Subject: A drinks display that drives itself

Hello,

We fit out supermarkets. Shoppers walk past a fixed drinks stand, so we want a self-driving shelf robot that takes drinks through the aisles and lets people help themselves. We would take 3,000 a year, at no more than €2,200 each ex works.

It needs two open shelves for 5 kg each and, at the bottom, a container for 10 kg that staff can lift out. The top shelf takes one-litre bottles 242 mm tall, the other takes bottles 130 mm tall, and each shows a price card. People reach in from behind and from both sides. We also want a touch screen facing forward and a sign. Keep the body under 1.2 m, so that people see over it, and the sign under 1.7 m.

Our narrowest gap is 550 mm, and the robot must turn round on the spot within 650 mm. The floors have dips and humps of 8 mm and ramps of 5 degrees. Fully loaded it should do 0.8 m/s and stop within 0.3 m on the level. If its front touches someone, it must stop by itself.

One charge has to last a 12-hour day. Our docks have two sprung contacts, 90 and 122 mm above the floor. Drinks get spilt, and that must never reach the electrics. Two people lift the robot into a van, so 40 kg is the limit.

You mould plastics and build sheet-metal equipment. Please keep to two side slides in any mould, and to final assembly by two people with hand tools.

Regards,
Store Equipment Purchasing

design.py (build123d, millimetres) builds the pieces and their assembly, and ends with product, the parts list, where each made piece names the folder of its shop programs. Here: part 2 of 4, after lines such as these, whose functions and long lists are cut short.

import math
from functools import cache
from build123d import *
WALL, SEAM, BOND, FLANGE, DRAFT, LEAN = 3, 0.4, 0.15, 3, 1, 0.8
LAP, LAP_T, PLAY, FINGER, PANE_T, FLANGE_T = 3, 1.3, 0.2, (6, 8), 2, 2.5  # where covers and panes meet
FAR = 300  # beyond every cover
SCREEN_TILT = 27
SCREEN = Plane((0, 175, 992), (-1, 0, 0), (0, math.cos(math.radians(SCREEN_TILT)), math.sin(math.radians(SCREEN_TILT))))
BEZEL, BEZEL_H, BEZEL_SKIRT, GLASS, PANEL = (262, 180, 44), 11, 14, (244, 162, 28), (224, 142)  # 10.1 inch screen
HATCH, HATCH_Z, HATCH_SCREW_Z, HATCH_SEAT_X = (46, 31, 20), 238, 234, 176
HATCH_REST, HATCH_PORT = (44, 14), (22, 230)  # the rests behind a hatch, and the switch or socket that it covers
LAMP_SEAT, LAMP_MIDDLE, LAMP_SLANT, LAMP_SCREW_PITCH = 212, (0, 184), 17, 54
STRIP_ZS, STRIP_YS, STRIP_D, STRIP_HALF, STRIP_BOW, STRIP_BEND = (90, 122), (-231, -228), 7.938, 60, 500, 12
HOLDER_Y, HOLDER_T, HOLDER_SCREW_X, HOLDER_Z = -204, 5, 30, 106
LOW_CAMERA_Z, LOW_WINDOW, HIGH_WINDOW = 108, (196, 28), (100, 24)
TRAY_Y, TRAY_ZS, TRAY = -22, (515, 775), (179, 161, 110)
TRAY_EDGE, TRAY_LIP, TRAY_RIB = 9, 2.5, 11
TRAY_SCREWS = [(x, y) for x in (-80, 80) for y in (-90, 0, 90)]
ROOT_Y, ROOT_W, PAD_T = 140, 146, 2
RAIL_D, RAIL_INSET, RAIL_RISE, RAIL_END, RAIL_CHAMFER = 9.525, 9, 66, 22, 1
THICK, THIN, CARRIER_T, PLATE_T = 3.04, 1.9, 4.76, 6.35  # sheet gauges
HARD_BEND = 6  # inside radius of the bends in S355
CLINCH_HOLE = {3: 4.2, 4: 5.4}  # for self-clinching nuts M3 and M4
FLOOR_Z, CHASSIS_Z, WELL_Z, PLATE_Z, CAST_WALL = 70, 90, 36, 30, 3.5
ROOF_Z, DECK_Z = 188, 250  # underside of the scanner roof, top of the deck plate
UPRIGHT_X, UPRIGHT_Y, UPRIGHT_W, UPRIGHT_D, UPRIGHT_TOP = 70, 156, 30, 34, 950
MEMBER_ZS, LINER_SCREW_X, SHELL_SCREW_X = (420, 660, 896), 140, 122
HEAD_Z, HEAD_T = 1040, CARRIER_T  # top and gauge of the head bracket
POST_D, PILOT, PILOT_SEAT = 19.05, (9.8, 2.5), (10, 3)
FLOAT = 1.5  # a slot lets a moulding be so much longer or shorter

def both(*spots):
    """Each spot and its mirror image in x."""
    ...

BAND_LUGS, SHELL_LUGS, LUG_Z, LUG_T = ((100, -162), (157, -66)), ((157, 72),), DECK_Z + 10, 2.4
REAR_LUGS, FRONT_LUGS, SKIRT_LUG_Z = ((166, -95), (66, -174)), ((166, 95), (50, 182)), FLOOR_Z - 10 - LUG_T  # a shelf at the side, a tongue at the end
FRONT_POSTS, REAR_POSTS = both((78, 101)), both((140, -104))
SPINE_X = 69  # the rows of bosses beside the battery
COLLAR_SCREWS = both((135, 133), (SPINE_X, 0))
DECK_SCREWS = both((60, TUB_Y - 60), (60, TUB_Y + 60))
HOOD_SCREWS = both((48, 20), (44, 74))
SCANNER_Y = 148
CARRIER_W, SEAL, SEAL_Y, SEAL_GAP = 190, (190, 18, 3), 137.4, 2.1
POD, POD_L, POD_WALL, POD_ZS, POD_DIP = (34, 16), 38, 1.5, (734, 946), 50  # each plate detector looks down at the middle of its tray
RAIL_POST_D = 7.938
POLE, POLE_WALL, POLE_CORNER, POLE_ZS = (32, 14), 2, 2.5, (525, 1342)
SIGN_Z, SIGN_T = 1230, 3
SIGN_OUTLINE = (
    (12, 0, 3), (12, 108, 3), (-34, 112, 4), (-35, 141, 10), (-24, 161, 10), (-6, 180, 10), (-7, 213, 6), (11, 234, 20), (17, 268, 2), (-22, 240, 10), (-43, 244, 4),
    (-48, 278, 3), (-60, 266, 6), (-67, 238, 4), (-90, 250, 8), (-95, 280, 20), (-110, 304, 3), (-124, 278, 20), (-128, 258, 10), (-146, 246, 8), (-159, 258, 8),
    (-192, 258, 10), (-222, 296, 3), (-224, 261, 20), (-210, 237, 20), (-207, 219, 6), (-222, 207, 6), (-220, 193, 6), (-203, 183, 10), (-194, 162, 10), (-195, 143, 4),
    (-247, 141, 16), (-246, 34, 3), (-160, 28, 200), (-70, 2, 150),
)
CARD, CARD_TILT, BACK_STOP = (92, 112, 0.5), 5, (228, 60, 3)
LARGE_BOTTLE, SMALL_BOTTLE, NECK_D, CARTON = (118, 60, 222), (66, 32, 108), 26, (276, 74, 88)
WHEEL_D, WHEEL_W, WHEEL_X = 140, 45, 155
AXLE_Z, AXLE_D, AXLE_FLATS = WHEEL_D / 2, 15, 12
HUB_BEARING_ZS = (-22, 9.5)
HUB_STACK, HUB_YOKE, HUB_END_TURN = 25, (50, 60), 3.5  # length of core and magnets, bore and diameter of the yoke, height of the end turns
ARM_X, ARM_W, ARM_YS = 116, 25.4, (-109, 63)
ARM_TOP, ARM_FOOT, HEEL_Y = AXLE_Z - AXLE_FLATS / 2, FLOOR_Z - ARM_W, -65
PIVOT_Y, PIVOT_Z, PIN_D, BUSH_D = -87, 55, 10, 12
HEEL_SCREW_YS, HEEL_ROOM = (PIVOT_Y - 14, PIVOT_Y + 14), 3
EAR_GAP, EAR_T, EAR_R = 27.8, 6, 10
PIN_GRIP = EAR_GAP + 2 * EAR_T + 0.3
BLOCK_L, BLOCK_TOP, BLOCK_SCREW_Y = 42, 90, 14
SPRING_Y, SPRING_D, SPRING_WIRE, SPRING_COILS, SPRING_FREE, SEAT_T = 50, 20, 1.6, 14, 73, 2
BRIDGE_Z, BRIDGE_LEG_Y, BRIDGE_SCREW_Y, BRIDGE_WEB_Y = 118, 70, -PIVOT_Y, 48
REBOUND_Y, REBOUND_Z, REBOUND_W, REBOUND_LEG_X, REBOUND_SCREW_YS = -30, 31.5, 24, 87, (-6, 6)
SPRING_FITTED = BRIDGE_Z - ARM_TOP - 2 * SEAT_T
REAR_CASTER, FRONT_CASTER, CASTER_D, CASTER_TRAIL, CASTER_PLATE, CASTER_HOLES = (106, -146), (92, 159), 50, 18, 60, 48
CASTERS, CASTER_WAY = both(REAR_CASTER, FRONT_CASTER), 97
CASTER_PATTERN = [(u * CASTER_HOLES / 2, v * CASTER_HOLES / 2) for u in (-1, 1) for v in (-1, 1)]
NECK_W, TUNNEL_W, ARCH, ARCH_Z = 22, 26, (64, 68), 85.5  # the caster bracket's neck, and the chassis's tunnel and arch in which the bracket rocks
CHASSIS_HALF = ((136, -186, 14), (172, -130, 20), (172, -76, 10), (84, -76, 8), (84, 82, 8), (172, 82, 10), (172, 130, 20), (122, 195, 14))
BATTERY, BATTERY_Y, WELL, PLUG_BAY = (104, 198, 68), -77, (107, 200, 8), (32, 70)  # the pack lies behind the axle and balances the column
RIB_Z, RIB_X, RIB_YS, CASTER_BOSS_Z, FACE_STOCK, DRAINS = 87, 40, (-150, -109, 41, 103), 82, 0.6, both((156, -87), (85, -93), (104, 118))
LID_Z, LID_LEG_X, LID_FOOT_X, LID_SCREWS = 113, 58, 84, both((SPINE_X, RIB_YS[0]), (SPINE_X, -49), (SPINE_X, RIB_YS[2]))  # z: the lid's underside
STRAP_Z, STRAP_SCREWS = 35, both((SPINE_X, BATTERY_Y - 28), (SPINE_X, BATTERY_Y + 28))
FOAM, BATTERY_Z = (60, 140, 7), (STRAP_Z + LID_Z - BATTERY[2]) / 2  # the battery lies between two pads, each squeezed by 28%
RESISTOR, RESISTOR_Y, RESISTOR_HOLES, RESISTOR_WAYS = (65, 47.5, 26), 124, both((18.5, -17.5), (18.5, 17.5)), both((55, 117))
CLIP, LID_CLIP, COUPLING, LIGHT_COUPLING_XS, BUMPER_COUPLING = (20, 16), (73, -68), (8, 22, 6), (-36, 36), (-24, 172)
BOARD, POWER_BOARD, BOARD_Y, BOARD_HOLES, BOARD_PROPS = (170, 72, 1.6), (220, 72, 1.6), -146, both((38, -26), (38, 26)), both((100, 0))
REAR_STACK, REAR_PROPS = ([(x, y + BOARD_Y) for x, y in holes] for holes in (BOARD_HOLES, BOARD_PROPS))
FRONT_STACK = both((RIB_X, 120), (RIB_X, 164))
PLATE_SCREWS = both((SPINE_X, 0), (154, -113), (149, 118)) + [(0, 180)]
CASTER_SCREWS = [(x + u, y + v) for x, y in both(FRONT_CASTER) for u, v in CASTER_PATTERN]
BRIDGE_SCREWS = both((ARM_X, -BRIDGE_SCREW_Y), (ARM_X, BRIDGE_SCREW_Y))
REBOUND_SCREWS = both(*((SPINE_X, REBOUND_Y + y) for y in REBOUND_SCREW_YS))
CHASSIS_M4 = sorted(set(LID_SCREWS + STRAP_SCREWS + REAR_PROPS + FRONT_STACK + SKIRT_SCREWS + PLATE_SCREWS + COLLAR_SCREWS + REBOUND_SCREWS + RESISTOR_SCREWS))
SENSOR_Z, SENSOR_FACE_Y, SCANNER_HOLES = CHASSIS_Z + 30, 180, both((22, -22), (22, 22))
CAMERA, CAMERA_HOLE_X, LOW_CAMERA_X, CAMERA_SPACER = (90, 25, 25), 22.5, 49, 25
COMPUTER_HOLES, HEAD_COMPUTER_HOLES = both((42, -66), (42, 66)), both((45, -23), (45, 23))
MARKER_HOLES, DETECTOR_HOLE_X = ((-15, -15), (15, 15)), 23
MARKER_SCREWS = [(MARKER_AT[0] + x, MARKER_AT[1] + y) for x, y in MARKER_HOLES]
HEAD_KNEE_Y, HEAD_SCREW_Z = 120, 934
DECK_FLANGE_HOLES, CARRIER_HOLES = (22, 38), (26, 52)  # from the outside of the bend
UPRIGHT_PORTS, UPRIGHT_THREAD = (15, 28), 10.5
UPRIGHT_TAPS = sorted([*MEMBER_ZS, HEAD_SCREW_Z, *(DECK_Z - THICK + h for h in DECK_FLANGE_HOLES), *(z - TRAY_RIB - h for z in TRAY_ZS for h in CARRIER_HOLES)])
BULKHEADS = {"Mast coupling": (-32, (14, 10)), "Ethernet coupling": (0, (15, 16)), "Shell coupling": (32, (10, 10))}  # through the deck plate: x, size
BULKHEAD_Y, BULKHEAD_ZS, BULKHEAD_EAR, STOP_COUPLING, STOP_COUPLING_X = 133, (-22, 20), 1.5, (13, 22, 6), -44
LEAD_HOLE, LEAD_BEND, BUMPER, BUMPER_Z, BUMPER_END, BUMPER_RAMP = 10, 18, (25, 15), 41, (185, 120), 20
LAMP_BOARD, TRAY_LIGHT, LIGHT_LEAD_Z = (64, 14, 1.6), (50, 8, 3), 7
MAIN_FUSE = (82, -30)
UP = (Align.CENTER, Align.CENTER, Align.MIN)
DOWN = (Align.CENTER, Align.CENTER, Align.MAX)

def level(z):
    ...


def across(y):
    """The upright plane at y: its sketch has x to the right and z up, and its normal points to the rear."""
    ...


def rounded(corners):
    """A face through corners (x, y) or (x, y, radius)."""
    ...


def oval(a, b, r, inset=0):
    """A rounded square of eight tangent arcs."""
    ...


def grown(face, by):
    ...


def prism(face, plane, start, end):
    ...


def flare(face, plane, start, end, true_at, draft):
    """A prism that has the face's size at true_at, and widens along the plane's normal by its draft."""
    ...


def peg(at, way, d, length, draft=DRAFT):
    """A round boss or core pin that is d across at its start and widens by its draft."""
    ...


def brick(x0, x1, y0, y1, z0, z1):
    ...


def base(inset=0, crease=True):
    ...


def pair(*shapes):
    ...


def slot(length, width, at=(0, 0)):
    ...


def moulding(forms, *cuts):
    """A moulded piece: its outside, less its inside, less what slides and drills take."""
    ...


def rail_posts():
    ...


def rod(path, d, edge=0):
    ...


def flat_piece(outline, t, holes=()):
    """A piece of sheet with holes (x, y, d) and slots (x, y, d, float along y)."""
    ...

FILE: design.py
def make_pole():
    with BuildPart() as pole:
        with BuildSketch(level(POLE_ZS[0])):
            RectangleRounded(*POLE, POLE_CORNER)
            RectangleRounded(POLE[0] - 2 * POLE_WALL, POLE[1] - 2 * POLE_WALL, POLE_CORNER - POLE_WALL, mode=Mode.SUBTRACT)
        extrude(amount=POLE_ZS[1] - POLE_ZS[0])
    return pole.part


def make_sign():
    return flat_piece(rounded(SIGN_OUTLINE), SIGN_T)


def make_price_card():
    with BuildPart() as card:
        Box(*CARD, align=(Align.CENTER, Align.MAX, Align.MIN))
    return card.part


def make_back_stop():
    w, h, foot = BACK_STOP[0] / 2, BACK_STOP[1], ROOT_W / 2 - 2
    return flat_piece(rounded([(-foot, 0), (foot, 0), (foot, 3), (w, 3), (w, h, 3), (-w, h, 3), (-w, 3), (-foot, 3)]), BACK_STOP[2])


def flask(width, depth, height, neck):
    """A flat bottle with sloping shoulders, up to its cap."""
    with BuildPart() as bottle:
        shoulder = height - 0.5 * width
        with BuildSketch(Plane.XZ):
            add(rounded([(-width / 2, 0), (width / 2, 0), (width / 2, shoulder + 0.12 * width, 0.3 * width), (0, height - 0.08 * width, 0.4 * width), (-width / 2, shoulder + 0.12 * width, 0.3 * width)]))
        extrude(amount=depth / 2, both=True)
        fillet([e for e in bottle.edges() if abs(e.center().Y) > 1 and e.center().Z > 1], 0.35 * depth)
        fillet(bottle.edges().group_by(Axis.Z)[0], 4)
        with Locations((0, 0, shoulder)):
            Cylinder(neck / 2, height - shoulder, align=UP)
    return bottle.part


def make_large_bottle():
    return flask(*LARGE_BOTTLE, NECK_D)


def make_small_bottle():
    return flask(*SMALL_BOTTLE, NECK_D)


def make_bottle_cap():
    with BuildPart() as cap:
        Cylinder(NECK_D / 2 + 1, 20, align=UP)
        fillet(cap.edges().group_by(Axis.Z)[-1], 2)
        with Locations((0, 0, 5), (0, 0, 12)):
            Cylinder(NECK_D / 2 + 2, 2.5)
    return cap.part


def make_carton():
    with BuildPart() as carton:
        Box(*CARTON, align=UP)
        offset(amount=-2, openings=carton.faces().sort_by(Axis.Z)[-1])
    return carton.part


# ================================================================ Sheet metal. A blank is (outline, thickness, holes, bends, their radius)
def bend_rule(t, radius=None):
    """Inside radius of a bend, and how deep its neutral line lies."""
    r = radius or (t if t <= THICK else 1.5 * t)
    return r, 0.38 if r <= t else 0.43


def allowance(t, angle=90, radius=None):
    """Flat length of a bend."""
    r, k = bend_rule(t, radius)
    return math.radians(abs(angle)) * (r + k * t)


def deduction(t, angle=90, radius=None):
    """What a bend takes off the sum of its two outside lengths."""
    return 2 * (bend_rule(t, radius)[0] + t) * math.tan(math.radians(abs(angle) / 2)) - allowance(t, angle, radius)


def mirrored(half):
    """An outline from its right half, which is listed from the rear to the front."""
    return [*half, *((-x, *rest) for x, *rest in reversed(half))]


def quartered(quarter):
    return mirrored([*((x, -y, *r) for x, y, *r in reversed(quarter)), *quarter])


def folded(outline, t, holes, bends=(), radius=None):
    """Bends are (x, y of the line, the way to the flange, degrees up), the outermost first."""
    piece = flat_piece(outline, t, holes).solid()
    for at, out, angle in bends:
        out, length, r = Vector(out), allowance(t, angle, radius), bend_rule(t, radius)[0]
        start = Plane(Vector(at) - out * (length / 2), z_dir=out)
        hinge = Axis(start.origin + Vector(0, 0, r + t if angle > 0 else -r), out.cross(Vector(0, 0, angle)))
        rest, flange = piece.split(start, Keep.BOTTOM), piece.split(start.offset(length), Keep.TOP)
        with BuildPart() as bent:
            add(rest)
            revolve([f for f in rest.faces().filter_by(start) if abs(start.to_local_coords(f.center()).Z) < 1e-4], hinge, abs(angle))
            add(flange.translate(out * -length).rotate(hinge, abs(angle)))
        piece = bent.part.solid()
    return piece


def hat(leg, height, t, along=(0, 1), radius=None):
    """Bends of a hat section, and how much further out the feet lie in the flat."""
    less = deduction(t, radius=radius)
    knee = leg - less / 2
    ankle = knee + height - less
    return [(Vector(along) * way * far, Vector(along) * way, angle) for far, angle in ((ankle, 90), (knee, -90)) for way in (-1, 1)], height + t - 2 * less


def bottom_plate_blank():
    """A heavy gauge: it keeps the centre of mass low, and backs the skirt behind the bumper."""
    with BuildSketch() as plate:
        add(oval(189, 221, 135))
        add([Location((x, y), math.degrees(math.atan2(y, x))) * slot(CASTER_WAY + 100, CASTER_WAY, (50, 0)) for x, y in CASTERS], mode=Mode.SUBTRACT)
        with Locations(both(REAR_LUGS[1], FRONT_LUGS[1])):  # ways for the key to the skirts' screws
            Circle(7, mode=Mode.SUBTRACT)
        near, far = (REBOUND_Y + way * (REBOUND_W / 2 + 3) for way in (-1, 1))
        notch = rounded([(100, -76, 5), (FAR, -76), (FAR, 76), (100, 76, 5), (100, far, 3), (REBOUND_LEG_X - 7, far, 4), (REBOUND_LEG_X - 7, near, 4), (100, near, 3)])
        add(pair(notch), mode=Mode.SUBTRACT)
    return plate.sketch.face(), PLATE_T, [(x, y, 4.5) for x, y in PLATE_SCREWS] + [(x, y, 12) for x, y in both(REAR_LUGS[0], FRONT_LUGS[0])]


def make_bottom_plate():
    return folded(*bottom_plate_blank())


def spring_bridge_blank():
    bends, more = hat(BRIDGE_LEG_Y, BRIDGE_Z + THICK - CHASSIS_Z, THICK, radius=HARD_BEND)
    screw = BRIDGE_SCREW_Y + more
    half = [(36, BRIDGE_WEB_Y, 6), (13, BRIDGE_WEB_Y), (13, screw + 9, 4), (-13, screw + 9, 4)]  # a web along its inner edge takes the bump
    holes = [(0, 0, 6.6), *((0, way * y, d) for y, d in ((screw, 5.5), (SPRING_Y, 4.5)) for way in (-1, 1))]
    return rounded([*((x, -y, *r) for x, y, *r in reversed(half)), *half]), THICK, holes, [((20.5, 0), (1, 0), 90), *bends], HARD_BEND


def make_spring_bridge():
    return folded(*spring_bridge_blank())


def rebound_bracket_blank():
    """A cranked strip under the chassis; its shelf carries the buffer that the swing arm drops on. A degree further the caster bracket meets the chassis's arch, which takes any greater load."""
    less = deduction(THICK, radius=HARD_BEND)
    knee = REBOUND_LEG_X - less / 2
    ankle = knee + FLOOR_Z - REBOUND_Z + THICK - less
    stud = ankle + ARM_X - REBOUND_LEG_X + THICK - less / 2
    outline = rounded([(x, way * REBOUND_W / 2, 4) for x, way in ((SPINE_X - 8, -1), (stud + 9, -1), (stud + 9, 1), (SPINE_X - 8, 1))])
    return outline, THICK, [(stud, 0, 4.5), *((SPINE_X, y, 4.5) for y in REBOUND_SCREW_YS)], [((ankle, 0), (1, 0), 90), ((knee, 0), (1, 0), -90)], HARD_BEND


def make_rebound_bracket():
    return folded(*rebound_bracket_blank())


def caster_bracket_blank():
    """Carries a rear caster on its swing arm's heel; the left one is turned over. Its origin is the swivel axis, and its window clears a boss of the chassis."""
    half, x, end = CASTER_PLATE / 2, ARM_X - REAR_CASTER[0], HEEL_Y - REAR_CASTER[1]
    neck = [(x + NECK_W / 2, half, 3.5), (x + NECK_W / 2, end, 4), (x - NECK_W / 2, end, 4), (x - NECK_W / 2, half, 3.5)]
    outline = rounded([(-half, -half, 5), (half, -half, 5), (half, half, 5), *neck, (-half, half, 5)])
    return outline, PLATE_T, [(0, 0, 28), *((x, y - REAR_CASTER[1], 6.6) for y in HEEL_SCREW_YS)]


def make_caster_bracket():
    with BuildPart() as bracket:
        add(folded(*caster_bracket_blank()))
        with Locations(CASTER_PATTERN):  # M6
            Hole(3)
    return bracket.part


def battery_strap_blank():
    holes = [(x, y - BATTERY_Y, 4.5) for x, y in STRAP_SCREWS]
    x, y, _ = holes[-1]
    return rounded(quartered([(x + 7, y + 7, 6), (FOAM[0] / 2 + 4, y + 7, 8), (FOAM[0] / 2 + 4, FOAM[1] / 2 + 3, 6)])), THIN, holes


def make_battery_strap():
    return folded(*battery_strap_blank())


def battery_lid_blank():
    bends, more = hat(LID_LEG_X, LID_Z + THIN - CHASSIS_Z, THIN, (1, 0))
    holes = [(x + math.copysign(more, x), y, d) for spots, d in ((LID_SCREWS, 4.5), (COLLAR_SCREWS[2:], 9)) for x, y in spots]
    outline = rounded(mirrored([(LID_FOOT_X + more, -181, 4), (LID_FOOT_X + more, LID_SCREWS[-1][1] + 8, 4), (51, LID_SCREWS[-1][1] + 8, 2), (51, 76, 5)]))
    return outline, THIN, holes + [(x, y, 7.1) for x, y in REAR_STACK] + [(x, y, CLINCH_HOLE[4]) for x, y in COMPUTER_HOLES], bends


def make_battery_lid():
    return folded(*battery_lid_blank())


def sensor_bracket_blank():
    top = SENSOR_FACE_Y - deduction(THIN)
    cameras = top + SENSOR_Z + THIN - LOW_CAMERA_Z
    holes = [(x, y, 4.5) for x, y in FRONT_STACK] + [(x, y + SCANNER_Y, 3.4) for x, y in SCANNER_HOLES]
    holes += both(*((LOW_CAMERA_X + way * CAMERA_HOLE_X, cameras, 3.4) for way in (-1, 1)))
    notch = [(20, top + 25, 2), (20, cameras - 6, 2)]  # open to the edge, for two USB-C plugs of 12.4 x 6.5
    return rounded(mirrored([(49, 112, 4), (49, 158, 4), (80, 168, 4), (80, top + 25, 4), *notch])), THIN, holes, [((0, top + deduction(THIN) / 2), (0, 1), -90)]


def make_sensor_bracket():
    return folded(*sensor_bracket_blank())


def scanner_roof_blank():
    with BuildSketch() as roof:
        add(oval(188, 214, 134))
        with Locations((0, -42)):
            Rectangle(2 * FAR, FAR, align=(Align.CENTER, Align.MAX), mode=Mode.SUBTRACT)
    return roof.sketch.face(), THICK, [(x, y, PILOT[0] + 0.4) for x, y in FRONT_POSTS] + both(*((UPRIGHT_X, UPRIGHT_Y + y, 6.6) for y in UPRIGHT_PORTS))


def make_scanner_roof():
    return folded(*scanner_roof_blank())


def deck_plate_blank():
    """Closed over the electrics. A tab hangs behind each side hatch."""
    side, front, half = HATCH_SEAT_X - deduction(THICK), UPRIGHT_Y - deduction(THICK), deduction(THICK) / 2
    tab = [(166, -12, 1.5), (side + 33, -12, 4), (side + 33, 34, 4), (166, 34, 1.5)]
    outline = rounded(mirrored([(92, -184, 30), (148, -138, 30), (166, -84, 30), *tab, (166, 90, 20), (130, 143, 15), (88, 143, 2), (88, front + 48, 5)]))
    outline -= [Pos(x, BULKHEAD_Y) * Face.make_rect(w + 2 * BULKHEAD_EAR + PLAY, d + PLAY) for x, (w, d) in BULKHEADS.values()]
    holes = [(x, y, d) for spots, d in ((FRONT_POSTS, PILOT[0] + 0.4), (REAR_POSTS, 6.6)) for x, y in spots]
    holes += both((side + DECK_Z - HATCH_PORT[1], HATCH_PORT[0], 12.2), *((UPRIGHT_X, front + h, 5.5) for h in DECK_FLANGE_HOLES))
    holes += [(x, y, CLINCH_HOLE[4]) for x, y in DECK_SCREWS + both(*BAND_LUGS, *SHELL_LUGS, (side + DECK_Z - HATCH_SCREW_Z, 0))]
    return outline, THICK, holes, [((-side - half, 0), (-1, 0), -90), ((side + half, 0), (1, 0), -90), ((0, front + half), (0, 1), 90)]


def make_deck_plate():
    return folded(*deck_plate_blank())


def cross_member_blank():
    return rounded(quartered([(LINER_SCREW_X + 7, 13, 5)])), THICK, both((UPRIGHT_X, 0, 5.5), (SHELL_SCREW_X, 0, 5, FLOAT), (CAMERA_HOLE_X, 0, 3.4), (LINER_SCREW_X, 0, CLINCH_HOLE[4]))


def make_cross_member():
    return folded(*cross_member_blank())


def tray_carrier_blank():
    top = UPRIGHT_Y - TRAY_Y - deduction(CARRIER_T)
    pod = top + TRAY_ZS[1] - TRAY_RIB - POD_ZS[0]
    with BuildSketch() as plate:
        add(rounded(mirrored([(CARRIER_W / 2, -104, 12), (CARRIER_W / 2, top + CARRIER_HOLES[1] + 10, 6)])))
        add(rounded(mirrored([(66, -76, 12), (36, 76, 12)])), mode=Mode.SUBTRACT)
    holes = [(x, y, 4.2) for x, y in TRAY_SCREWS] + both(*((UPRIGHT_X, top + h, 5.5) for h in CARRIER_HOLES), (DETECTOR_HOLE_X, pod, CLINCH_HOLE[3])) + [(0, pod, LEAD_HOLE)]
    return plate.sketch.face(), CARRIER_T, holes, [((0, top + deduction(CARRIER_T) / 2), (0, 1), -90)]


def make_tray_carrier():
    return folded(*tray_carrier_blank())


def make_carrier_seal():
    """A foam strip on the carrier, which shuts the liner's slot."""
    return case(SEAL, 2)


HEAD_SLOPE = (UPRIGHT_Y - HEAD_KNEE_Y) / math.sin(math.radians(SCREEN_TILT))  # length of the head bracket's face behind the screen
HEAD_SEAT = Plane(Vector(0, HEAD_KNEE_Y, HEAD_Z) - SCREEN.y_dir * (HEAD_SLOPE / 2), SCREEN.x_dir, SCREEN.z_dir)
HEAD_TAPS = [HEAD_SEAT.from_local_coords(spot) - Vector(0, 0, HEAD_Z - HEAD_T) for spot in HEAD_COMPUTER_HOLES]


def head_bracket_blank():
    """Carries the hood, and takes the blow of a hand on the stop button."""
    upper, lower = deduction(HEAD_T, 90 - SCREEN_TILT), deduction(HEAD_T, SCREEN_TILT)
    knee = HEAD_KNEE_Y - upper + HEAD_SLOPE
    floor = knee - lower + HEAD_Z - HEAD_SLOPE * math.cos(math.radians(SCREEN_TILT))  # where z = 0 would lie in the flat
    outline = rounded(mirrored([(56, 11, 5), (56, knee + 14, 3), (85, knee + 14, 4), (85, floor - HEAD_SCREW_Z + 16, 4)]))
    holes = [(x, y, CLINCH_HOLE[3]) for x, y in MARKER_SCREWS + both((DETECTOR_HOLE_X, floor - POD_ZS[1]))] + [(0, floor - POD_ZS[1], LEAD_HOLE)]
    holes += [(x, y, 5.5) for x, y in HOOD_SCREWS]
    holes += both((UPRIGHT_X, floor - HEAD_SCREW_Z, 5.5, FLOAT))  # the hood is set to its seam with the shell
    return outline, HEAD_T, holes, [((0, knee - lower / 2), (0, 1), -SCREEN_TILT), ((0, HEAD_KNEE_Y - upper / 2), (0, 1), SCREEN_TILT - 90)]


def make_head_bracket():
    with BuildPart() as bracket:
        add(folded(*head_bracket_blank()))
        with Locations([Plane(at, z_dir=SCREEN.z_dir) for at in HEAD_TAPS]):  # M3
            Hole(1.5, HEAD_T + 1)
    return bracket.part


def make_contact_holder():
    return flat_piece(rounded(quartered([(STRIP_HALF + 13, 27, 6)])), HOLDER_T, both((HOLDER_SCREW_X, 0, 5), *((STRIP_HALF, z - HOLDER_Z, 8.4) for z in STRIP_ZS)))


def strip_path():
    """A charging strip in plan, its crown at the origin: a threaded leg, the bow that the dock touches, a leg."""
    half = math.degrees(math.asin((STRIP_HALF - STRIP_BEND) / (STRIP_BOW - STRIP_BEND)))
    knee, leg = STRIP_BOW - (STRIP_BOW - STRIP_BEND) * math.cos(math.radians(half)), 29
    return Vector(-STRIP_HALF, knee + leg), Vector(0, -1), [leg, (STRIP_BEND, 90 - half), (STRIP_BOW, 2 * half), (STRIP_BEND, 90 - half), leg]


def make_charging_strip():
    return rod(strip_path(), STRIP_D)


# ================================================================ Chassis, suspension and frame
def ear_xs():
    return [side * ARM_X + way * (EAR_GAP + EAR_T) / 2 for side in (-1, 1) for way in (-1, 1)]


def arch_edges():
    """Left, right, rear and front of the right arch."""
    return [middle + way * size / 2 for middle, size in zip(REAR_CASTER, ARCH) for way in (-1, 1)]


def arches():
    """The rooms above the floor in which the caster brackets rock, each with a tunnel between its ears. Two bosses hang into each."""
    left, right, rear, front = arch_edges()
    tunnel = [(ARM_X + way * TUNNEL_W / 2, y, 3) for way, y in ((1, front), (1, HEEL_Y), (-1, HEEL_Y), (-1, front))]
    with BuildPart() as room:
        extrude(level(FLOOR_Z) * rounded([(left, rear, 6), (right, rear, 6), (right, front, 5), *tunnel, (left, front, 6)]), ARCH_Z - FLOOR_Z, taper=2.5)
        add([peg((*REAR_PROPS[1], ARCH_Z - 5), (0, 0, 1), 8, 6, 2.5), peg((ARM_X, PIVOT_Y, ARCH_Z - 7), (0, 0, 1), 10, 8, 2.5)], mode=Mode.SUBTRACT)
    return pair(room.part.solid())


def vaults():
    """The walls and roofs of arches and tunnels. They run into the rib beside the battery and, squarely, into the outer wall."""
    _, right, rear, front = arch_edges()
    left, right, front = SPINE_X - 1, right + CAST_WALL, front + CAST_WALL
    inner, outer = ARM_X - TUNNEL_W / 2 - CAST_WALL, ARM_X + TUNNEL_W / 2 + 5
    walls = [(left, -FAR), (right + 26, -FAR), (right + 26, rear + 8), (right, rear + 16), (right, front), (outer, front + 6), (outer, HEEL_Y), (inner, HEEL_Y), (inner, front), (left, front)]
    with BuildPart() as vault:
        extrude(level(FLOOR_Z) * rounded(walls), ARCH_Z + CAST_WALL - FLOOR_Z, taper=2.5)
    return pair(vault.part.solid())


def chassis_forms():
    """The casting: what the lower die forms, and what the upper die takes out of it."""
    outline, floor = rounded(mirrored(CHASSIS_HALF)), FLOOR_Z + CAST_WALL
    rear, front = BATTERY_Y - WELL[1] / 2, BATTERY_Y + WELL[1] / 2
    mouth = rounded(mirrored([(x, y, WELL[2]) for x, y in ((WELL[0] / 2, rear), (WELL[0] / 2, front), (PLUG_BAY[0], front), PLUG_BAY)]))
    with BuildPart() as outside:
        extrude(level(FLOOR_Z) * outline, CHASSIS_Z + 2 - FLOOR_Z, taper=1.2)
        add(flare(grown(mouth, CAST_WALL), Plane.XY, WELL_Z, FLOOR_Z, WELL_Z, 2))  # battery well, open below, with a bay for the plug and a hand
        add(flare(mouth, level(WELL_Z), 0, 2, 2, -20), mode=Mode.SUBTRACT)  # lead-in
        for x in ear_xs():  # ears for the swing arms' pins
            with BuildSketch(level(PIVOT_Z - EAR_R)), Locations((x, PIVOT_Y)):
                RectangleRounded(EAR_T + 0.6, 2 * EAR_R, 1)
            extrude(amount=FLOOR_Z - PIVOT_Z + EAR_R, taper=-1.2)
        add(arches(), mode=Mode.SUBTRACT)
    with BuildPart() as inside:
        extrude(level(floor) * grown(outline, -CAST_WALL), RIB_Z - floor, taper=-3)
        with Locations((0, 0, RIB_Z)):
            Box(2 * FAR, 2 * FAR, 100, align=UP)
        rib = rounded([(-1.75, floor), (1.75, floor), (1.2, RIB_Z - 2), (-1.2, RIB_Z - 2)])  # ribs tie the bosses to the walls
        add([prism(Pos(y, 0) * rib, Plane.YZ, -FAR, FAR) for y in (*RIB_YS, FRONT_STACK[-1][1])], mode=Mode.SUBTRACT)
        add([prism(Pos(x, 0) * rib, across(y1), 0, y1 - y0) for x, y0, y1 in both((RIB_X, 0, FAR), (SPINE_X, -FAR, RIB_YS[-1]), (FRONT_CASTER[0], RIB_YS[-1], FAR))], mode=Mode.SUBTRACT)
        add(vaults(), mode=Mode.SUBTRACT)
        add(flare(mouth, Plane.XY, WELL_Z + 2, RIB_Z, WELL_Z + 2, 2))
        add([peg((x, y, FLOOR_Z), (0, 0, 1), d, CAST_WALL, 2) for spots, d in ((RESISTOR_WAYS, LEAD_HOLE), (DRAINS, 6.6)) for x, y in spots])
        top = CHASSIS_Z + FACE_STOCK
        for spots, z, d in ((CHASSIS_M4, top, 8), (BRIDGE_SCREWS, top, 11), (FRONT_POSTS + REAR_POSTS, top, 16), (CASTER_SCREWS, CASTER_BOSS_Z, 11)):
            add([peg((x, y, z), (0, 0, -1), d, z - floor, 2.5) for x, y in spots], mode=Mode.SUBTRACT)
        for spots, z, d, depth in ((CHASSIS_M4, top, 3.2, 11), (BRIDGE_SCREWS, top, 4.1, 16), (FRONT_POSTS + REAR_POSTS, top, 6.2, 17.5), (CASTER_SCREWS, CASTER_BOSS_Z, 4.6, 9)):
            add([peg((x, y, z), (0, 0, -1), d, depth, -1.2) for x, y in spots])  # cored leads
    return outside.part, inside.part


def make_chassis():
    with BuildPart() as chassis:
        add(moulding(chassis_forms()))
        split(bisect_by=level(CHASSIS_Z), keep=Keep.BOTTOM)
        add([brick(x + way * EAR_T / 2, x + way * EAR_T, PIVOT_Y - EAR_R - 1, PIVOT_Y + EAR_R + 1, PLATE_Z, FLOOR_Z) for x in ear_xs() for way in (-1, 1)], mode=Mode.SUBTRACT)
        add(pair(brick(ARM_X - EAR_GAP / 2, ARM_X + EAR_GAP / 2, arch_edges()[3] - 2, HEEL_Y, FLOOR_Z, FLOOR_Z + HEEL_ROOM)), mode=Mode.SUBTRACT)
        add([peg((x - EAR_T, PIVOT_Y, PIVOT_Z), (1, 0, 0), PIN_D, 2 * EAR_T, 0) for x in ear_xs()], mode=Mode.SUBTRACT)
        for spots, d in ((CHASSIS_M4, 4), (BRIDGE_SCREWS, 5), (CASTER_SCREWS, 6), (FRONT_POSTS + REAR_POSTS, 6.6)):
            add([peg((x, y, FLOOR_Z - 1), (0, 0, 1), d, 30, 0) for x, y in spots], mode=Mode.SUBTRACT)
        add([peg((x, y, CHASSIS_Z), (0, 0, -1), *PILOT_SEAT, 0) for x, y in FRONT_POSTS + REAR_POSTS], mode=Mode.SUBTRACT)
    return chassis.part

def make_swing_arm():
    """Its origin lies on its top, under the wheel's axle."""
    with BuildPart() as arm:
        add(brick(-ARM_W / 2, ARM_W / 2, *ARM_YS, ARM_FOOT - ARM_TOP, 0))
        add(brick(-ARM_W / 2, ARM_W / 2, ARM_YS[0], HEEL_Y, 0, FLOOR_Z - ARM_TOP))  # heel for the caster bracket
        with Locations(Location((0, PIVOT_Y, PIVOT_Z - ARM_TOP), (0, 90, 0))):
            Hole(BUSH_D / 2)  # H7 for the bushes
        chamfer(arm.edges().filter_by(GeomType.CIRCLE), 0.3)
        with Locations((0, -BLOCK_SCREW_Y), (0, BLOCK_SCREW_Y)):
            Hole(3.3)
        with Locations([(0, y) for y in HEEL_SCREW_YS]):
            Hole(3)
        with Locations((0, SPRING_Y)):
            Hole(2)
    return arm.part


def axle_block_section():
    """Half a millimetre stays open under it, so that its screws squeeze the axle's flats. They are tightened to 6 N m, 5.5 kN each, which bends the 14 mm bridge with 63 MPa."""
    top, jaw = BLOCK_TOP - ARM_TOP, AXLE_D / 2 + 0.15
    return mirrored([(jaw, AXLE_FLATS, 1), (jaw, 0.5, 1), (BLOCK_L / 2, 0.5, 1), (BLOCK_L / 2, top, 3)])


def make_axle_block():
    with BuildPart() as block:
        extrude(Plane.YZ * rounded(axle_block_section()), ARM_W / 2, both=True)
        with Locations((0, -BLOCK_SCREW_Y), (0, BLOCK_SCREW_Y)):
            Hole(3)
    return block.part


PIN_HEAD, PIN_GROOVE, PIN_LENGTH = (14, 3), (8, 1.3), PIN_GRIP + 4


def make_pivot_pin():
    with BuildPart() as pin:
        Cylinder(PIN_D / 2 - 0.02, PIN_LENGTH, align=UP)
        chamfer(pin.edges().group_by(Axis.Z)[-1], 0.8)
        Cylinder(PIN_HEAD[0] / 2, PIN_HEAD[1], align=DOWN)
        with BuildSketch(level(PIN_GRIP)):
            Circle(PIN_D)
            Circle(PIN_GROOVE[0] / 2, mode=Mode.SUBTRACT)
        extrude(amount=PIN_GROOVE[1], mode=Mode.SUBTRACT)
    return pin.part


def turned(*profile):
    """A round piece from its half section (radius, z)."""
    with BuildPart() as piece:
        revolve(Plane.XZ * rounded(profile), Axis.Z)
    return piece.part


def ring(bore, d, z0, z1):
    return turned((bore / 2, z0), (d / 2, z0), (d / 2, z1), (bore / 2, z1))


def make_spring():
    return ring(SPRING_D - 2 * SPRING_WIRE, SPRING_D, 0, SPRING_FITTED)


def spring_seat_forms():
    return turned((2.25, -1), (11, -1), (11, SEAT_T), (8.2, SEAT_T), (7.6, 6.5), (6, 6.5), (5.7, SEAT_T), (2.25, SEAT_T)), brick(-FAR, FAR, -FAR, FAR, -50, 0)


def make_spring_seat():
    return moulding(spring_seat_forms())


FRONT_POST_L, REAR_POST_L, SPACER_L = ROOF_Z - CHASSIS_Z, DECK_Z - THICK - CHASSIS_Z, DECK_Z - ROOF_Z - 2 * THICK
POST_THREAD, POST_DRILL, POST_EDGE = 20, 24, 0.5


def post(length, pilots, bore=0):
    """A round pillar, tapped M6 at both ends or bored through. Pilots: whether its foot and its head have one."""
    def end(pilot):
        r, out = PILOT[0] / 2, PILOT[1] * pilot
        hole = [(bore / 2, 0)] if bore else [(0, POST_DRILL + 1.5), (2.5, POST_DRILL), (2.5, POST_THREAD), (3, POST_THREAD), (3, 0)]
        spigot = [(r - POST_EDGE, -out), (r, POST_EDGE - out), (r, 0)] if pilot else []
        return [*((u, z - out) for u, z in hole), *spigot, (POST_D / 2 - POST_EDGE, 0), (POST_D / 2, POST_EDGE)]

    return turned(*end(pilots[0]), *((r, length - z) for r, z in reversed(end(pilots[1]))))


FRONT_POST, REAR_POST, POST_SPACER = (FRONT_POST_L, (True, True)), (REAR_POST_L, (True, False)), (SPACER_L, (False, True), 6.6)


def make_front_post():
    return post(*FRONT_POST)


def make_rear_post():
    return post(*REAR_POST)


def make_post_spacer():
    return post(*POST_SPACER)


def upright_section():
    """Outline and hollows of the extrusion: a thin box with a thick web to tap, which has two screw ports."""
    half, wall = UPRIGHT_W / 2, 1.8
    void = rounded([(5, wall, 1.5), (half - wall, wall, 1.5), (half - wall, UPRIGHT_D - wall, 1.5), (5, UPRIGHT_D - wall, 1.5)])
    return rounded(mirrored([(half, 0, 1.5), (half, UPRIGHT_D, 1.5)])), [void, void.mirror(Plane.YZ), *(Pos(0, y) * Face(Wire.make_circle(2.5)) for y in UPRIGHT_PORTS)]


def make_upright():
    outline, hollows = upright_section()
    with BuildPart() as upright:
        with BuildSketch(level(ROOF_Z + THICK)):
            add(outline)
            add(hollows, mode=Mode.SUBTRACT)
        extrude(amount=UPRIGHT_TOP - ROOF_Z - THICK)
        add([peg((0, y, ROOF_Z + THICK), (0, 0, 1), 6, 20, 0) for y in UPRIGHT_PORTS], mode=Mode.SUBTRACT)
        add([peg((0, 0, z), (0, 1, 0), 5, UPRIGHT_THREAD, 0) for z in UPRIGHT_TAPS], mode=Mode.SUBTRACT)
        add([peg((0, 0, z), (0, 1, 0), 4.2, UPRIGHT_PORTS[0], 0) for z in UPRIGHT_TAPS], mode=Mode.SUBTRACT)
    return upright.part


# ================================================================ Boards
def circuit_board(size, holes, d, *more):
    return flat_piece(rounded(quartered([(size[0] / 2, size[1] / 2, 3)])), size[2], [*((x, y, d) for x, y in holes), *more])


def make_power_board():
    return circuit_board(POWER_BOARD, BOARD_HOLES + BOARD_PROPS, 4.3, (*MAIN_FUSE, 2.4))


def make_driver_board():
    return circuit_board(BOARD, BOARD_HOLES, 4.3)


def make_lamp_board():
    return circuit_board(LAMP_BOARD, both((LAMP_SCREW_PITCH / 2, 0)), 3.2)


# ================================================================ Bought parts
SCREW_HEADS = {"ISO7380": {3: (5.7, 1.65, 2), 4: (7.6, 2.2, 2.5), 5: (9.5, 2.75, 3), 6: (10.5, 3.3, 4)}, "ISO4762": {6: (10, 6, 5)}, "TAPPING": {2.9: (5.5, 2.4, 0), 3.5: (6.6, 2.9, 0), 4.2: (8, 3.5, 0)}}
STANDOFFS = {3: (5.5, 0.5), 4: (7, 0.7)}  # across flats, pitch


def make_screw(kind, d, length):
    head, high, key = SCREW_HEADS[kind][d]
    tip = [(0.1 * d, -length), (d / 2, 0.8 * d - length)] if kind == "TAPPING" else [(0.39 * d, -length), (d / 2, 0.12 * d - length)]
    crown = [(head / 2, 0.9 * high), (0.45 * head, high)] if kind == "ISO4762" else [(head / 2, (0.15 if key else 0.55) * high), (0.41 * head, (0.65 if key else 0.85) * high), (0.25 * head, high)]
    with BuildPart() as screw:
        add(turned((0, -length), *tip, (d / 2, 0), (head / 2, 0), *crown, (0, high)))
        with BuildSketch(level(high)):
            if key:
                RegularPolygon(key / 2, 6, major_radius=False)
            else:
                Rectangle(0.48 * head, 0.12 * head)
                Rectangle(0.12 * head, 0.48 * head)
        extrude(amount=-0.6 * high, mode=Mode.SUBTRACT)
    return screw.part


def hexagon(flats, z0, z1, bore=0):
    with BuildPart() as nut:
        with BuildSketch(level(z0)):
            RegularPolygon(flats / 2, 6, major_radius=False)
            if bore:
                Circle(bore / 2, mode=Mode.SUBTRACT)
        extrude(amount=z1 - z0)
    return nut.part


def make_standoff(d, length):
    flats, pitch = STANDOFFS[d]
    with BuildPart() as standoff:
        Cylinder(0.59 * flats, length, align=UP)
        chamfer(standoff.edges().filter_by(GeomType.CIRCLE), 0.08 * flats)
        with BuildSketch():
            RegularPolygon(flats / 2, 6, major_radius=False, rotation=30)
        extrude(amount=length, mode=Mode.INTERSECT)
        with Locations((0, 0, length)):
            Cylinder(d / 2, 2 * d, align=DOWN, mode=Mode.SUBTRACT)
        Cylinder(d / 2 - 0.65 * pitch, 1.5 * pitch, align=DOWN)  # undercut
        with Locations((0, 0, -1.5 * pitch)):
            Cylinder(d / 2, 2 * d - 1.5 * pitch, align=DOWN)
        chamfer(standoff.edges().group_by(Axis.Z)[0], 0.6 * pitch)
    return standoff.part


def make_clinch_nut(d, body, high):
    return turned((d / 2, -0.9), (CLINCH_HOLE[d] / 2, -0.9), (CLINCH_HOLE[d] / 2, 0), (body / 2, 0), (body / 2, high), (d / 2, high))


def make_cable_lug():
    """Its barrel points along x."""
    with BuildPart() as lug:
        add([ring(8.4, 14, 0, 0.8), brick(6, 11, -2, 2, 0, 0.8), peg((9.5, 0, 2.4), (1, 0, 0), 4.6, 8, 0)])
        add(peg((11.5, 0, 2.4), (1, 0, 0), 3, 6, 0), mode=Mode.SUBTRACT)
    return lug.part


def make_cable_clip():
    """Drawn shut. The leads pass along y."""
    with BuildPart() as clip:
        with BuildSketch(Plane.XZ):
            add(rounded(mirrored([(CLIP[0] / 2, 0), (CLIP[0] / 2, 7.2, 2)])))
            with Locations((0, 4)):
                RectangleRounded(CLIP[0] - 2.4, 4.2, 0.8, mode=Mode.SUBTRACT)
        extrude(amount=CLIP[1] / 2, both=True)
    return clip.part


def make_e_clip():
    with BuildPart() as clip:
        with BuildSketch():
            Circle(8)
            Circle(4, mode=Mode.SUBTRACT)
            Polygon((0, -3.4), (3, -3.4), (9, -4.6), (9, 4.6), (3, 3.4), (0, 3.4), align=None, mode=Mode.SUBTRACT)
        extrude(amount=1)
    return clip.part


def make_bush():
    return turned((5.01, -9), (5.6, -9), (BUSH_D / 2, -8.2), (BUSH_D / 2, 0), (9, 0), (9, 1), (5.01, 1))


def make_buffer(d, height, stud, length):
    return turned((0, -length), (stud / 2, -length), (stud / 2, 0), (d / 2, 0), (d / 2, height, 1.5), (0, height))


def make_bulkhead(piece):
    """A panel coupling with a keyed plug latched in each end. Its ears spring out under the deck plate."""
    (w, d), (low, high) = BULKHEADS[piece][1], BULKHEAD_ZS
    side, barb = w / 2, w / 2 + BULKHEAD_EAR + 0.6
    with BuildPart() as coupling:
        add([brick(-side, side, -d / 2, d / 2, low + 6, high - 6), brick(0.6 - side, side - 0.6, 0.6 - d / 2, d / 2 - 0.6, low, high)])
        add([case((w + 7, d + 4, 2), 1), brick(-side - BULKHEAD_EAR, side + BULKHEAD_EAR, -d / 2, d / 2, -2.4, 0)])
        add(pair(prism(rounded([(side - 0.5, -15), (side + 0.4, -15), (barb, -THICK), (barb - 0.9, -THICK)]), Plane.XZ, -2.5, 2.5)))
        add(brick(-2, 2, -d / 2 - 2, 0, high - 11, high - 2))  # latch
    return coupling.part


def make_small_grommet():
    """A push-in rubber sleeve, a little larger than its hole."""
    r = LEAD_HOLE / 2 + 0.2
    return turned((3.5, -5), (r - 0.6, -5), (r, -4), (r, 0), (7, 0), (7, 1.5, 0.8), (3.5, 1.5, 0.8))


# The hub motor: z runs outward from the middle of the tyre
def stator_teeth():
    with BuildPart() as teeth:
        with BuildSketch():
            with PolarLocations(38.5, 27):
                Rectangle(19, 4)
            with PolarLocations(47.5, 27):
                Rectangle(1.6, 9)
        extrude(amount=HUB_STACK / 2, both=True)
    return teeth.part


def make_hub_core():
    # Insulated laminations of electrical steel M270-35A, 0.35 thick, drawn as one body
    with BuildPart() as core:
        add(ring(*HUB_YOKE, -HUB_STACK / 2, HUB_STACK / 2))
        add(stator_teeth())
    return core.part


def make_hub_stator():
    seat = ARM_X - WHEEL_X  # middle of the flats, whose shoulders locate the axle
    end = seat - ARM_W / 2 - 2.5
    with BuildPart() as stator:
        r, inner, outer = AXLE_D / 2, HUB_BEARING_ZS[0] + 9, HUB_BEARING_ZS[1]
        rim = [(HUB_YOKE[0] / 2 - inset, z) for inset, z in ((0, -3), (0, HUB_STACK / 2), (2.5, HUB_STACK / 2), (2.5, 0))]  # carries the core
        add(turned((4, end), (r - 0.5, end), (r, end + 0.5), (r, inner), (9.5, inner), (9.5, -3), *rim, (9.5, 0), (9.5, outer), (r, outer), (r, outer + 9), (0, outer + 9), (0, -4), (4, -4)))
        add([brick(way * AXLE_FLATS / 2, way * AXLE_D, -AXLE_D, AXLE_D, seat - ARM_W / 2 - 0.1, seat + ARM_W / 2 + 0.1) for way in (-1, 1)], mode=Mode.SUBTRACT)
        add(peg((0, 0, -8.5), (0, 1, 0), 6, 11, 0), mode=Mode.SUBTRACT)  # the leads enter the axle here
    return stator.part


def make_hub_winding():
    root, end = HUB_YOKE[1] / 2 + 0.5, HUB_STACK / 2 + HUB_END_TURN
    with BuildPart() as winding:
        add(turned((root, -end, 3), (46, -end, 3), (46, end, 3), (root, end, 3)))
        add(stator_teeth(), mode=Mode.SUBTRACT)
    return winding.part


def make_hub_magnets():
    with BuildPart() as magnets:
        add(ring(98, 104, -HUB_STACK / 2, HUB_STACK / 2))
        with PolarLocations(49, 30):
            Box(4, 1, HUB_STACK, mode=Mode.SUBTRACT)
    return magnets.part


def make_hub_rotor():
    return turned((52, -18), (56, -18), (56, 20, 2), (26, 20), (22, 22.5), (0, 22.5), (0, 19.5), (14, 19.5), (14, 18.5), (16, 18.5), (16, 9.5), (20, 9.5), (20, 17), (52, 17))


def make_hub_cover():
    with BuildPart() as cover:
        add(turned((8, -24.5), (20, -24.5), (23, -21), (56, -21), (56, -18), (20, -18), (20, -13), (16, -13), (16, -22), (14, -22), (14, -22.8), (8, -22.8)))
        with Locations((0, 0, -21)), PolarLocations(52.5, 6, 30):
            Cylinder(2.7, 1.4, align=DOWN)
    return cover.part


def make_tyre():
    r, w = WHEEL_D / 2, WHEEL_W / 2
    with BuildPart() as tyre:
        grooves = [spot for z in (-11, -4, 4, 11) for spot in ((r, z - 1), (r - 2, z - 1), (r - 2, z + 1), (r, z + 1))]
        add(turned((56, -w), (r, -w, 6), *grooves, (r, w, 6), (56, w)))
        with Locations((0, 0, 4 - w), (0, 0, w - 4)), PolarLocations(r, 30, 6):
            Box(5, 2, 9, mode=Mode.SUBTRACT)
    return tyre.part


# The caster: its plate's top is z = 0 and its wheel trails toward -y
CASTER_AXLE = Location((0, -CASTER_TRAIL, CASTER_D / 2 - FLOOR_Z), (0, 90, 0))


def make_caster_plate():
    with BuildPart() as plate:
        with BuildSketch():
            RectangleRounded(CASTER_PLATE, CASTER_PLATE, 5)
            with GridLocations(CASTER_HOLES, CASTER_HOLES, 2, 2):
                Circle(3.1, mode=Mode.SUBTRACT)
        extrude(amount=-2)
        add(turned((0, -14), (3.6, -14), (5.8, -12.2), (4, -12.2), (4, -5.6), (18.4, -5.6), (14.4, -2), (0, -2)))  # upper race and king pin
    return plate.part


def make_caster_fork():
    with BuildPart() as fork:
        with BuildSketch(Plane.XZ), Locations((0, -10 - FLOOR_Z)):
            RectangleRounded(29, 2 * FLOOR_Z, 5)
            RectangleRounded(25, 2 * FLOOR_Z - 4, 3, mode=Mode.SUBTRACT)
        extrude(amount=50, both=True)
        extrude(Plane.YZ * rounded([(20, -10), (-20, -10), (-CASTER_TRAIL - 9, -54, 6), (-CASTER_TRAIL + 6, -54, 6), (20, -18)]), 30, both=True, mode=Mode.INTERSECT)
        add(turned((0, -10), (20, -10), (18.4, -6), (0, -6)))  # lower race
        Cylinder(4.1, 30, mode=Mode.SUBTRACT)
        add([CASTER_AXLE * piece for piece in (hexagon(9.6, -18, -14.5), peg((0, 0, -15), (0, 0, 1), 6, 30, 0), hexagon(9.6, 14.5, 18))])
    return fork.part


def make_caster_wheel():
    half = [(CASTER_D / 2, 10, 3), (17, 10), (17, 4), (7.4, 4), (7.4, 12.3), (3.1, 12.3)]
    return turned(*((r, -z, *rest) for r, z, *rest in reversed(half)), *half)


def make_stop_body():
    with BuildPart() as stop:
        add(turned((0, -28), (7.5, -28), (7.5, -10), (8, -10), (8, 0), (10, 0), (10, 2), (6.7, 2), (6.7, -3), (0, -3)))
        with Locations((0, 0, -28)), GridLocations(6, 8, 2, 2):
            Box(2.8, 0.5, 6, align=DOWN)
    return stop.part


def make_stop_head():
    return turned((0, 1), (6.55, 1), (6.55, 6), (11, 6), (11, 4.2), (15, 4.2), (14.5, 18, 2.5), (0, 18))


def make_power_button():
    return turned((0, -20), (5, -20), (5, -12), (6, -12), (6, 0), (7, 0), (6.5, 1.5), (4.5, 1.5), (4.5, 1.8), (0, 1.8))


def make_charger_socket():  # for a 5.5 x 2.5 barrel plug
    return turned((0, -20), (4.5, -20), (4.5, -14), (6, -14), (6, 0), (6.9, 0), (6.9, 2), (3.15, 2), (3.15, -8), (1.2, -8), (1.2, 0), (0, 0))


def case(size, r):
    with BuildPart() as box:
        Box(*size, align=UP)
        fillet(box.edges().filter_by(Axis.Z), r)
    return box.part


def make_battery():
    with BuildPart() as battery:
        add(case(BATTERY, 9))
        fillet(battery.edges().filter_by(Axis.Z, reverse=True), 3)
        with BuildSketch(level(4)), Locations((0, BATTERY[1] / 2 + 10)):  # pull loop
            RectangleRounded(50, 36, 10)
            RectangleRounded(42, 28, 6, mode=Mode.SUBTRACT)
        extrude(amount=3)
    return battery.part


def make_battery_foam():
    return case(FOAM, 5)


def make_brake_resistor():
    length, width, high = RESISTOR
    with BuildPart() as resistor:
        add(flat_piece(rounded(quartered([(length / 2, width / 2, 1)])), 3.5, [(x, y, 4.4) for x, y in RESISTOR_HOLES]))
        Box(length, 26, high, align=UP)
        with Locations((0, 0, high)), GridLocations(0, 5, 1, 4):  # cooling fins
            Box(length, 2.5, 6, mode=Mode.SUBTRACT)
        with Locations((0, 0, high / 2)):  # terminals
            Cylinder(2, length + 20, rotation=(0, 90, 0))
    return resistor.part


def make_computer():
    with BuildPart() as computer:
        add(flat_piece(rounded(quartered([(50, 73, 4)])), 2, [(x, y, 4.5) for x, y in COMPUTER_HOLES]))
        add(case((100, 116, 32), 4))
        with Locations((0, 0, 32)), GridLocations(8, 0, 11, 1):  # cooling fins
            Box(5, 120, 14, mode=Mode.SUBTRACT)
        with Locations((0, 0, 14)), GridLocations(20, 116, 4, 2):  # sockets
            Box(13, 8, 7, mode=Mode.SUBTRACT)
    return computer.part


def make_head_computer():
    with BuildPart() as board:
        add(flat_piece(rounded(quartered([(50, 28, 3)])), 1.6, [(x, y, 3.2) for x, y in HEAD_COMPUTER_HOLES]))
        add(case((30, 30, 9), 1))
        with Locations((-42, 0), (42, 0)):
            Box(14, 28, 8, align=UP)
        with Locations((0, -23)):
            Box(64, 8, 8, align=UP)
    return board.part


def make_scanner():
    with BuildPart() as scanner:
        add(case((56, 56, 30), 5))
        add(turned((0, 30), (27, 30), (27, 40), (25, 62, 3), (0, 62)))
        add([peg((x, y, 0), (0, 0, 1), 3, 7, 0) for x, y in SCANNER_HOLES], mode=Mode.SUBTRACT)
    return scanner.part


def make_depth_camera():
    with BuildPart() as camera:
        extrude(slot(*CAMERA[:2]), CAMERA[2])
        with Locations([(x, 0, CAMERA[2]) for x in (-30, -10, 20, 32)]):
            Hole(4, 1)
        add([peg(at, (0, 0, 1), 3, 8, 0) for at in both((CAMERA_HOLE_X, 0, 0))], mode=Mode.SUBTRACT)
    return camera.part


def make_marker_camera():
    with BuildPart() as camera:
        add(flat_piece(rounded(quartered([(19, 19, 3)])), 2, [(x, y, 3.2) for x, y in MARKER_HOLES]))
        add(turned((0, 2), (15, 2), (15, 10), (8, 10), (8, 20, 1), (0, 20)))
    return camera.part


def make_service_socket():  # M12, D-coded
    return turned((0, -18), (5, -18), (5, -12), (6, -12), (6, 0), (7.5, 0), (7.5, 4), (5.5, 4), (5.5, -4), (4.1, -4), (4.1, 3), (0, 3))


def make_screen():
    with BuildPart() as screen:
        add(case((*GLASS[:2], 1.1), GLASS[2]))
        Box(*PANEL, 5.5, align=DOWN)
    return screen.part


def make_speaker():
    return turned((0, -15), (13, -15), (13, -8), (23, -2), (25, -2), (25, 0), (22.5, 0), (8, -4), (0, -3))


def pole_spot():
    x, y = rail_posts()[1]
    return x + RAIL_INSET + 1.2 + POLE[0] / 2, y + TRAY_Y


def make_pole_tie():
    """Drawn tight round the pole and a rail post, in a figure of eight."""
    post = rail_posts()[1][0] - pole_spot()[0]
    with BuildPart() as tie:
        with BuildSketch():
            RectangleRounded(POLE[0] + 2, POLE[1] + 2, POLE_CORNER + 1)
            Rectangle(-post, 2, align=(Align.MAX, Align.CENTER))
            with Locations((POLE[0] / 2 + 2.5, 0)):
                Rectangle(4, 6)
            with Locations((post, 0)):
                Circle(RAIL_POST_D / 2 + 1)
                Circle(RAIL_POST_D / 2, mode=Mode.SUBTRACT)
            RectangleRounded(*POLE, POLE_CORNER, mode=Mode.SUBTRACT)
        extrude(amount=3.6)
    return tie.part


def make_bumper():
    """The foremost part of the robot. Its end caps run out into the skirt's sides."""
    x, y = BUMPER_END
    plan = rounded(mirrored([(x, y), (x - (FAR - y) * math.tan(math.radians(BUMPER_RAMP)), FAR)]))
    with BuildPart() as bumper:
        add(base(-BUMPER[1]) & prism(plan, level(BUMPER_Z), -BUMPER[0] / 2, BUMPER[0] / 2))
        add(base(-BOND), mode=Mode.SUBTRACT)
    return bumper.part


# ================================================================ Where each copy stands
PLACES = {}
PX, NX, PY, NY, PZ, NZ = (1, 0, 0), (-1, 0, 0), (0, 1, 0), (0, -1, 0), (0, 0, 1), (0, 0, -1)
SIDES, LEVELS = {"left": -1, "right": 1}, dict(zip(("lower", "upper"), TRAY_ZS))
CORNERS = dict(zip(("rear left", "rear right", "front left", "front right"), CASTERS))
CASTER_PARTS = ("Caster plate", "Caster fork", "Caster wheel")
HUB_FIXED = ("Hub stator", "Hub core", "Hub winding", "Hub sensor board", "Hub bearing inner ring")
HUB_TURNING = ("Hub rotor", "Hub magnets", "Hub cover", "Hub encoder ring", "Tyre", "Hub bearing outer ring")


def place(piece, job, *locations):
    PLACES.setdefault(piece, []).extend((job, at) for at in locations)


def of(piece, job=None):
    """The names of a piece's copies, or of those that do one job."""
    return [f"{piece}-{k + 1}" for k, (its, _) in enumerate(PLACES[piece]) if job in (None, its)]


def one(piece, job=None):
    return of(piece, job)[0]


def copies(piece, shape):
    return [at * shape for _, at in PLACES[piece]]


def facing(way, *spots):
    """Places whose z axis points that way; a screw's head lies on that side."""
    return [Plane(spot, PY if way[0] else PX, way).location for spot in spots]


def standing(spots, z, way=PZ):
    return facing(way, *((x, y, z) for x, y in spots))


def place_running_gear():
    place("Chassis", "", Pos())
    for corner, (x, y) in CORNERS.items():
        place("Caster plate", corner, Pos(x, y, FLOOR_Z))
        place("Caster fork", corner, Pos(x, y, FLOOR_Z))
        place("Caster wheel", corner, Pos(x, y, FLOOR_Z) * CASTER_AXLE)
    place("Screw M6x12", "casters", *standing(CASTER_SCREWS, FLOOR_Z - 2, NZ))
    for side, s in SIDES.items():
        x, hub = s * ARM_X, Location((s * WHEEL_X, 0, AXLE_Z), (0, s * 90, 0))
        for piece in HUB_FIXED + HUB_TURNING:
            place(piece, side, *([hub * Pos(0, 0, z) for z in HUB_BEARING_ZS] if "bearing" in piece else [hub]))
        place("Swing arm", side, Pos(x, 0, ARM_TOP))
        place("Axle block", side, Pos(x, 0, ARM_TOP))
        place("Screw M6x35", side, *standing([(x, -BLOCK_SCREW_Y), (x, BLOCK_SCREW_Y)], ARM_FOOT, NZ))
        swivel = Pos(*CORNERS[f"rear {side}"], FLOOR_Z)
        place("Caster bracket", side, swivel * Location((0, 0, PLATE_T * (s < 0)), (0, 90 - 90 * s, 0)))
        place("Screw M6x20", side, *standing([(x, y) for y in HEEL_SCREW_YS], FLOOR_Z + PLATE_T))
        place("Screw M6x8", side, *(swivel * at for at in standing(CASTER_PATTERN, -2, NZ)))
        place("Bush", side, *facing(NX, (x - ARM_W / 2, PIVOT_Y, PIVOT_Z)), *facing(PX, (x + ARM_W / 2, PIVOT_Y, PIVOT_Z)))
        pin = Plane((x + s * (EAR_GAP / 2 + EAR_T), PIVOT_Y, PIVOT_Z), PZ, (-s, 0, 0)).location
        place("Pivot pin", side, pin)
        place("E-clip", side, pin * Pos(0, 0, PIN_GRIP))
        place("Spring", side, Pos(x, SPRING_Y, ARM_TOP + SEAT_T))
        for job, z, way, screw in ((f"{side} arm", ARM_TOP, PZ, "Screw M4x8"), (f"{side} bridge", BRIDGE_Z, NZ, "Screw M4x10")):
            place("Spring seat", job, *facing(way, (x, SPRING_Y, z)))
            place(screw, job, *facing(way, (x, SPRING_Y, z + way[2] * SEAT_T)))
        place("Spring bridge", side, Location((x, 0, BRIDGE_Z), (0, 0, 90 + 90 * s)))
        place("Nut M4", side, Pos(x, SPRING_Y, BRIDGE_Z + THICK))
        place("Bump buffer", side, *facing(NZ, (x, 0, BRIDGE_Z)))
        place("Nut M6", side, Pos(x, 0, BRIDGE_Z + THICK))
        place("Rebound bracket", side, Location((0, REBOUND_Y, FLOOR_Z - THICK), (0, 0, 90 - 90 * s)))
        place("Rebound buffer", side, Pos(x, REBOUND_Y, REBOUND_Z))
        place("Nut M4", f"{side} rebound", *facing(NZ, (x, REBOUND_Y, REBOUND_Z - THICK)))
    place("Screw M5x12", "bridges", *standing(BRIDGE_SCREWS, CHASSIS_Z + THICK))
    place("Screw M4x12", "rebound", *standing(REBOUND_SCREWS, FLOOR_Z - THICK, NZ))
    place("Standoff M4x40", "plate", *standing(PLATE_SCREWS, FLOOR_Z, NZ))
    place("Bottom plate", "", Pos(0, 0, PLATE_Z - PLATE_T))
    place("Screw M4x12", "plate", *standing(PLATE_SCREWS, PLATE_Z - PLATE_T, NZ))
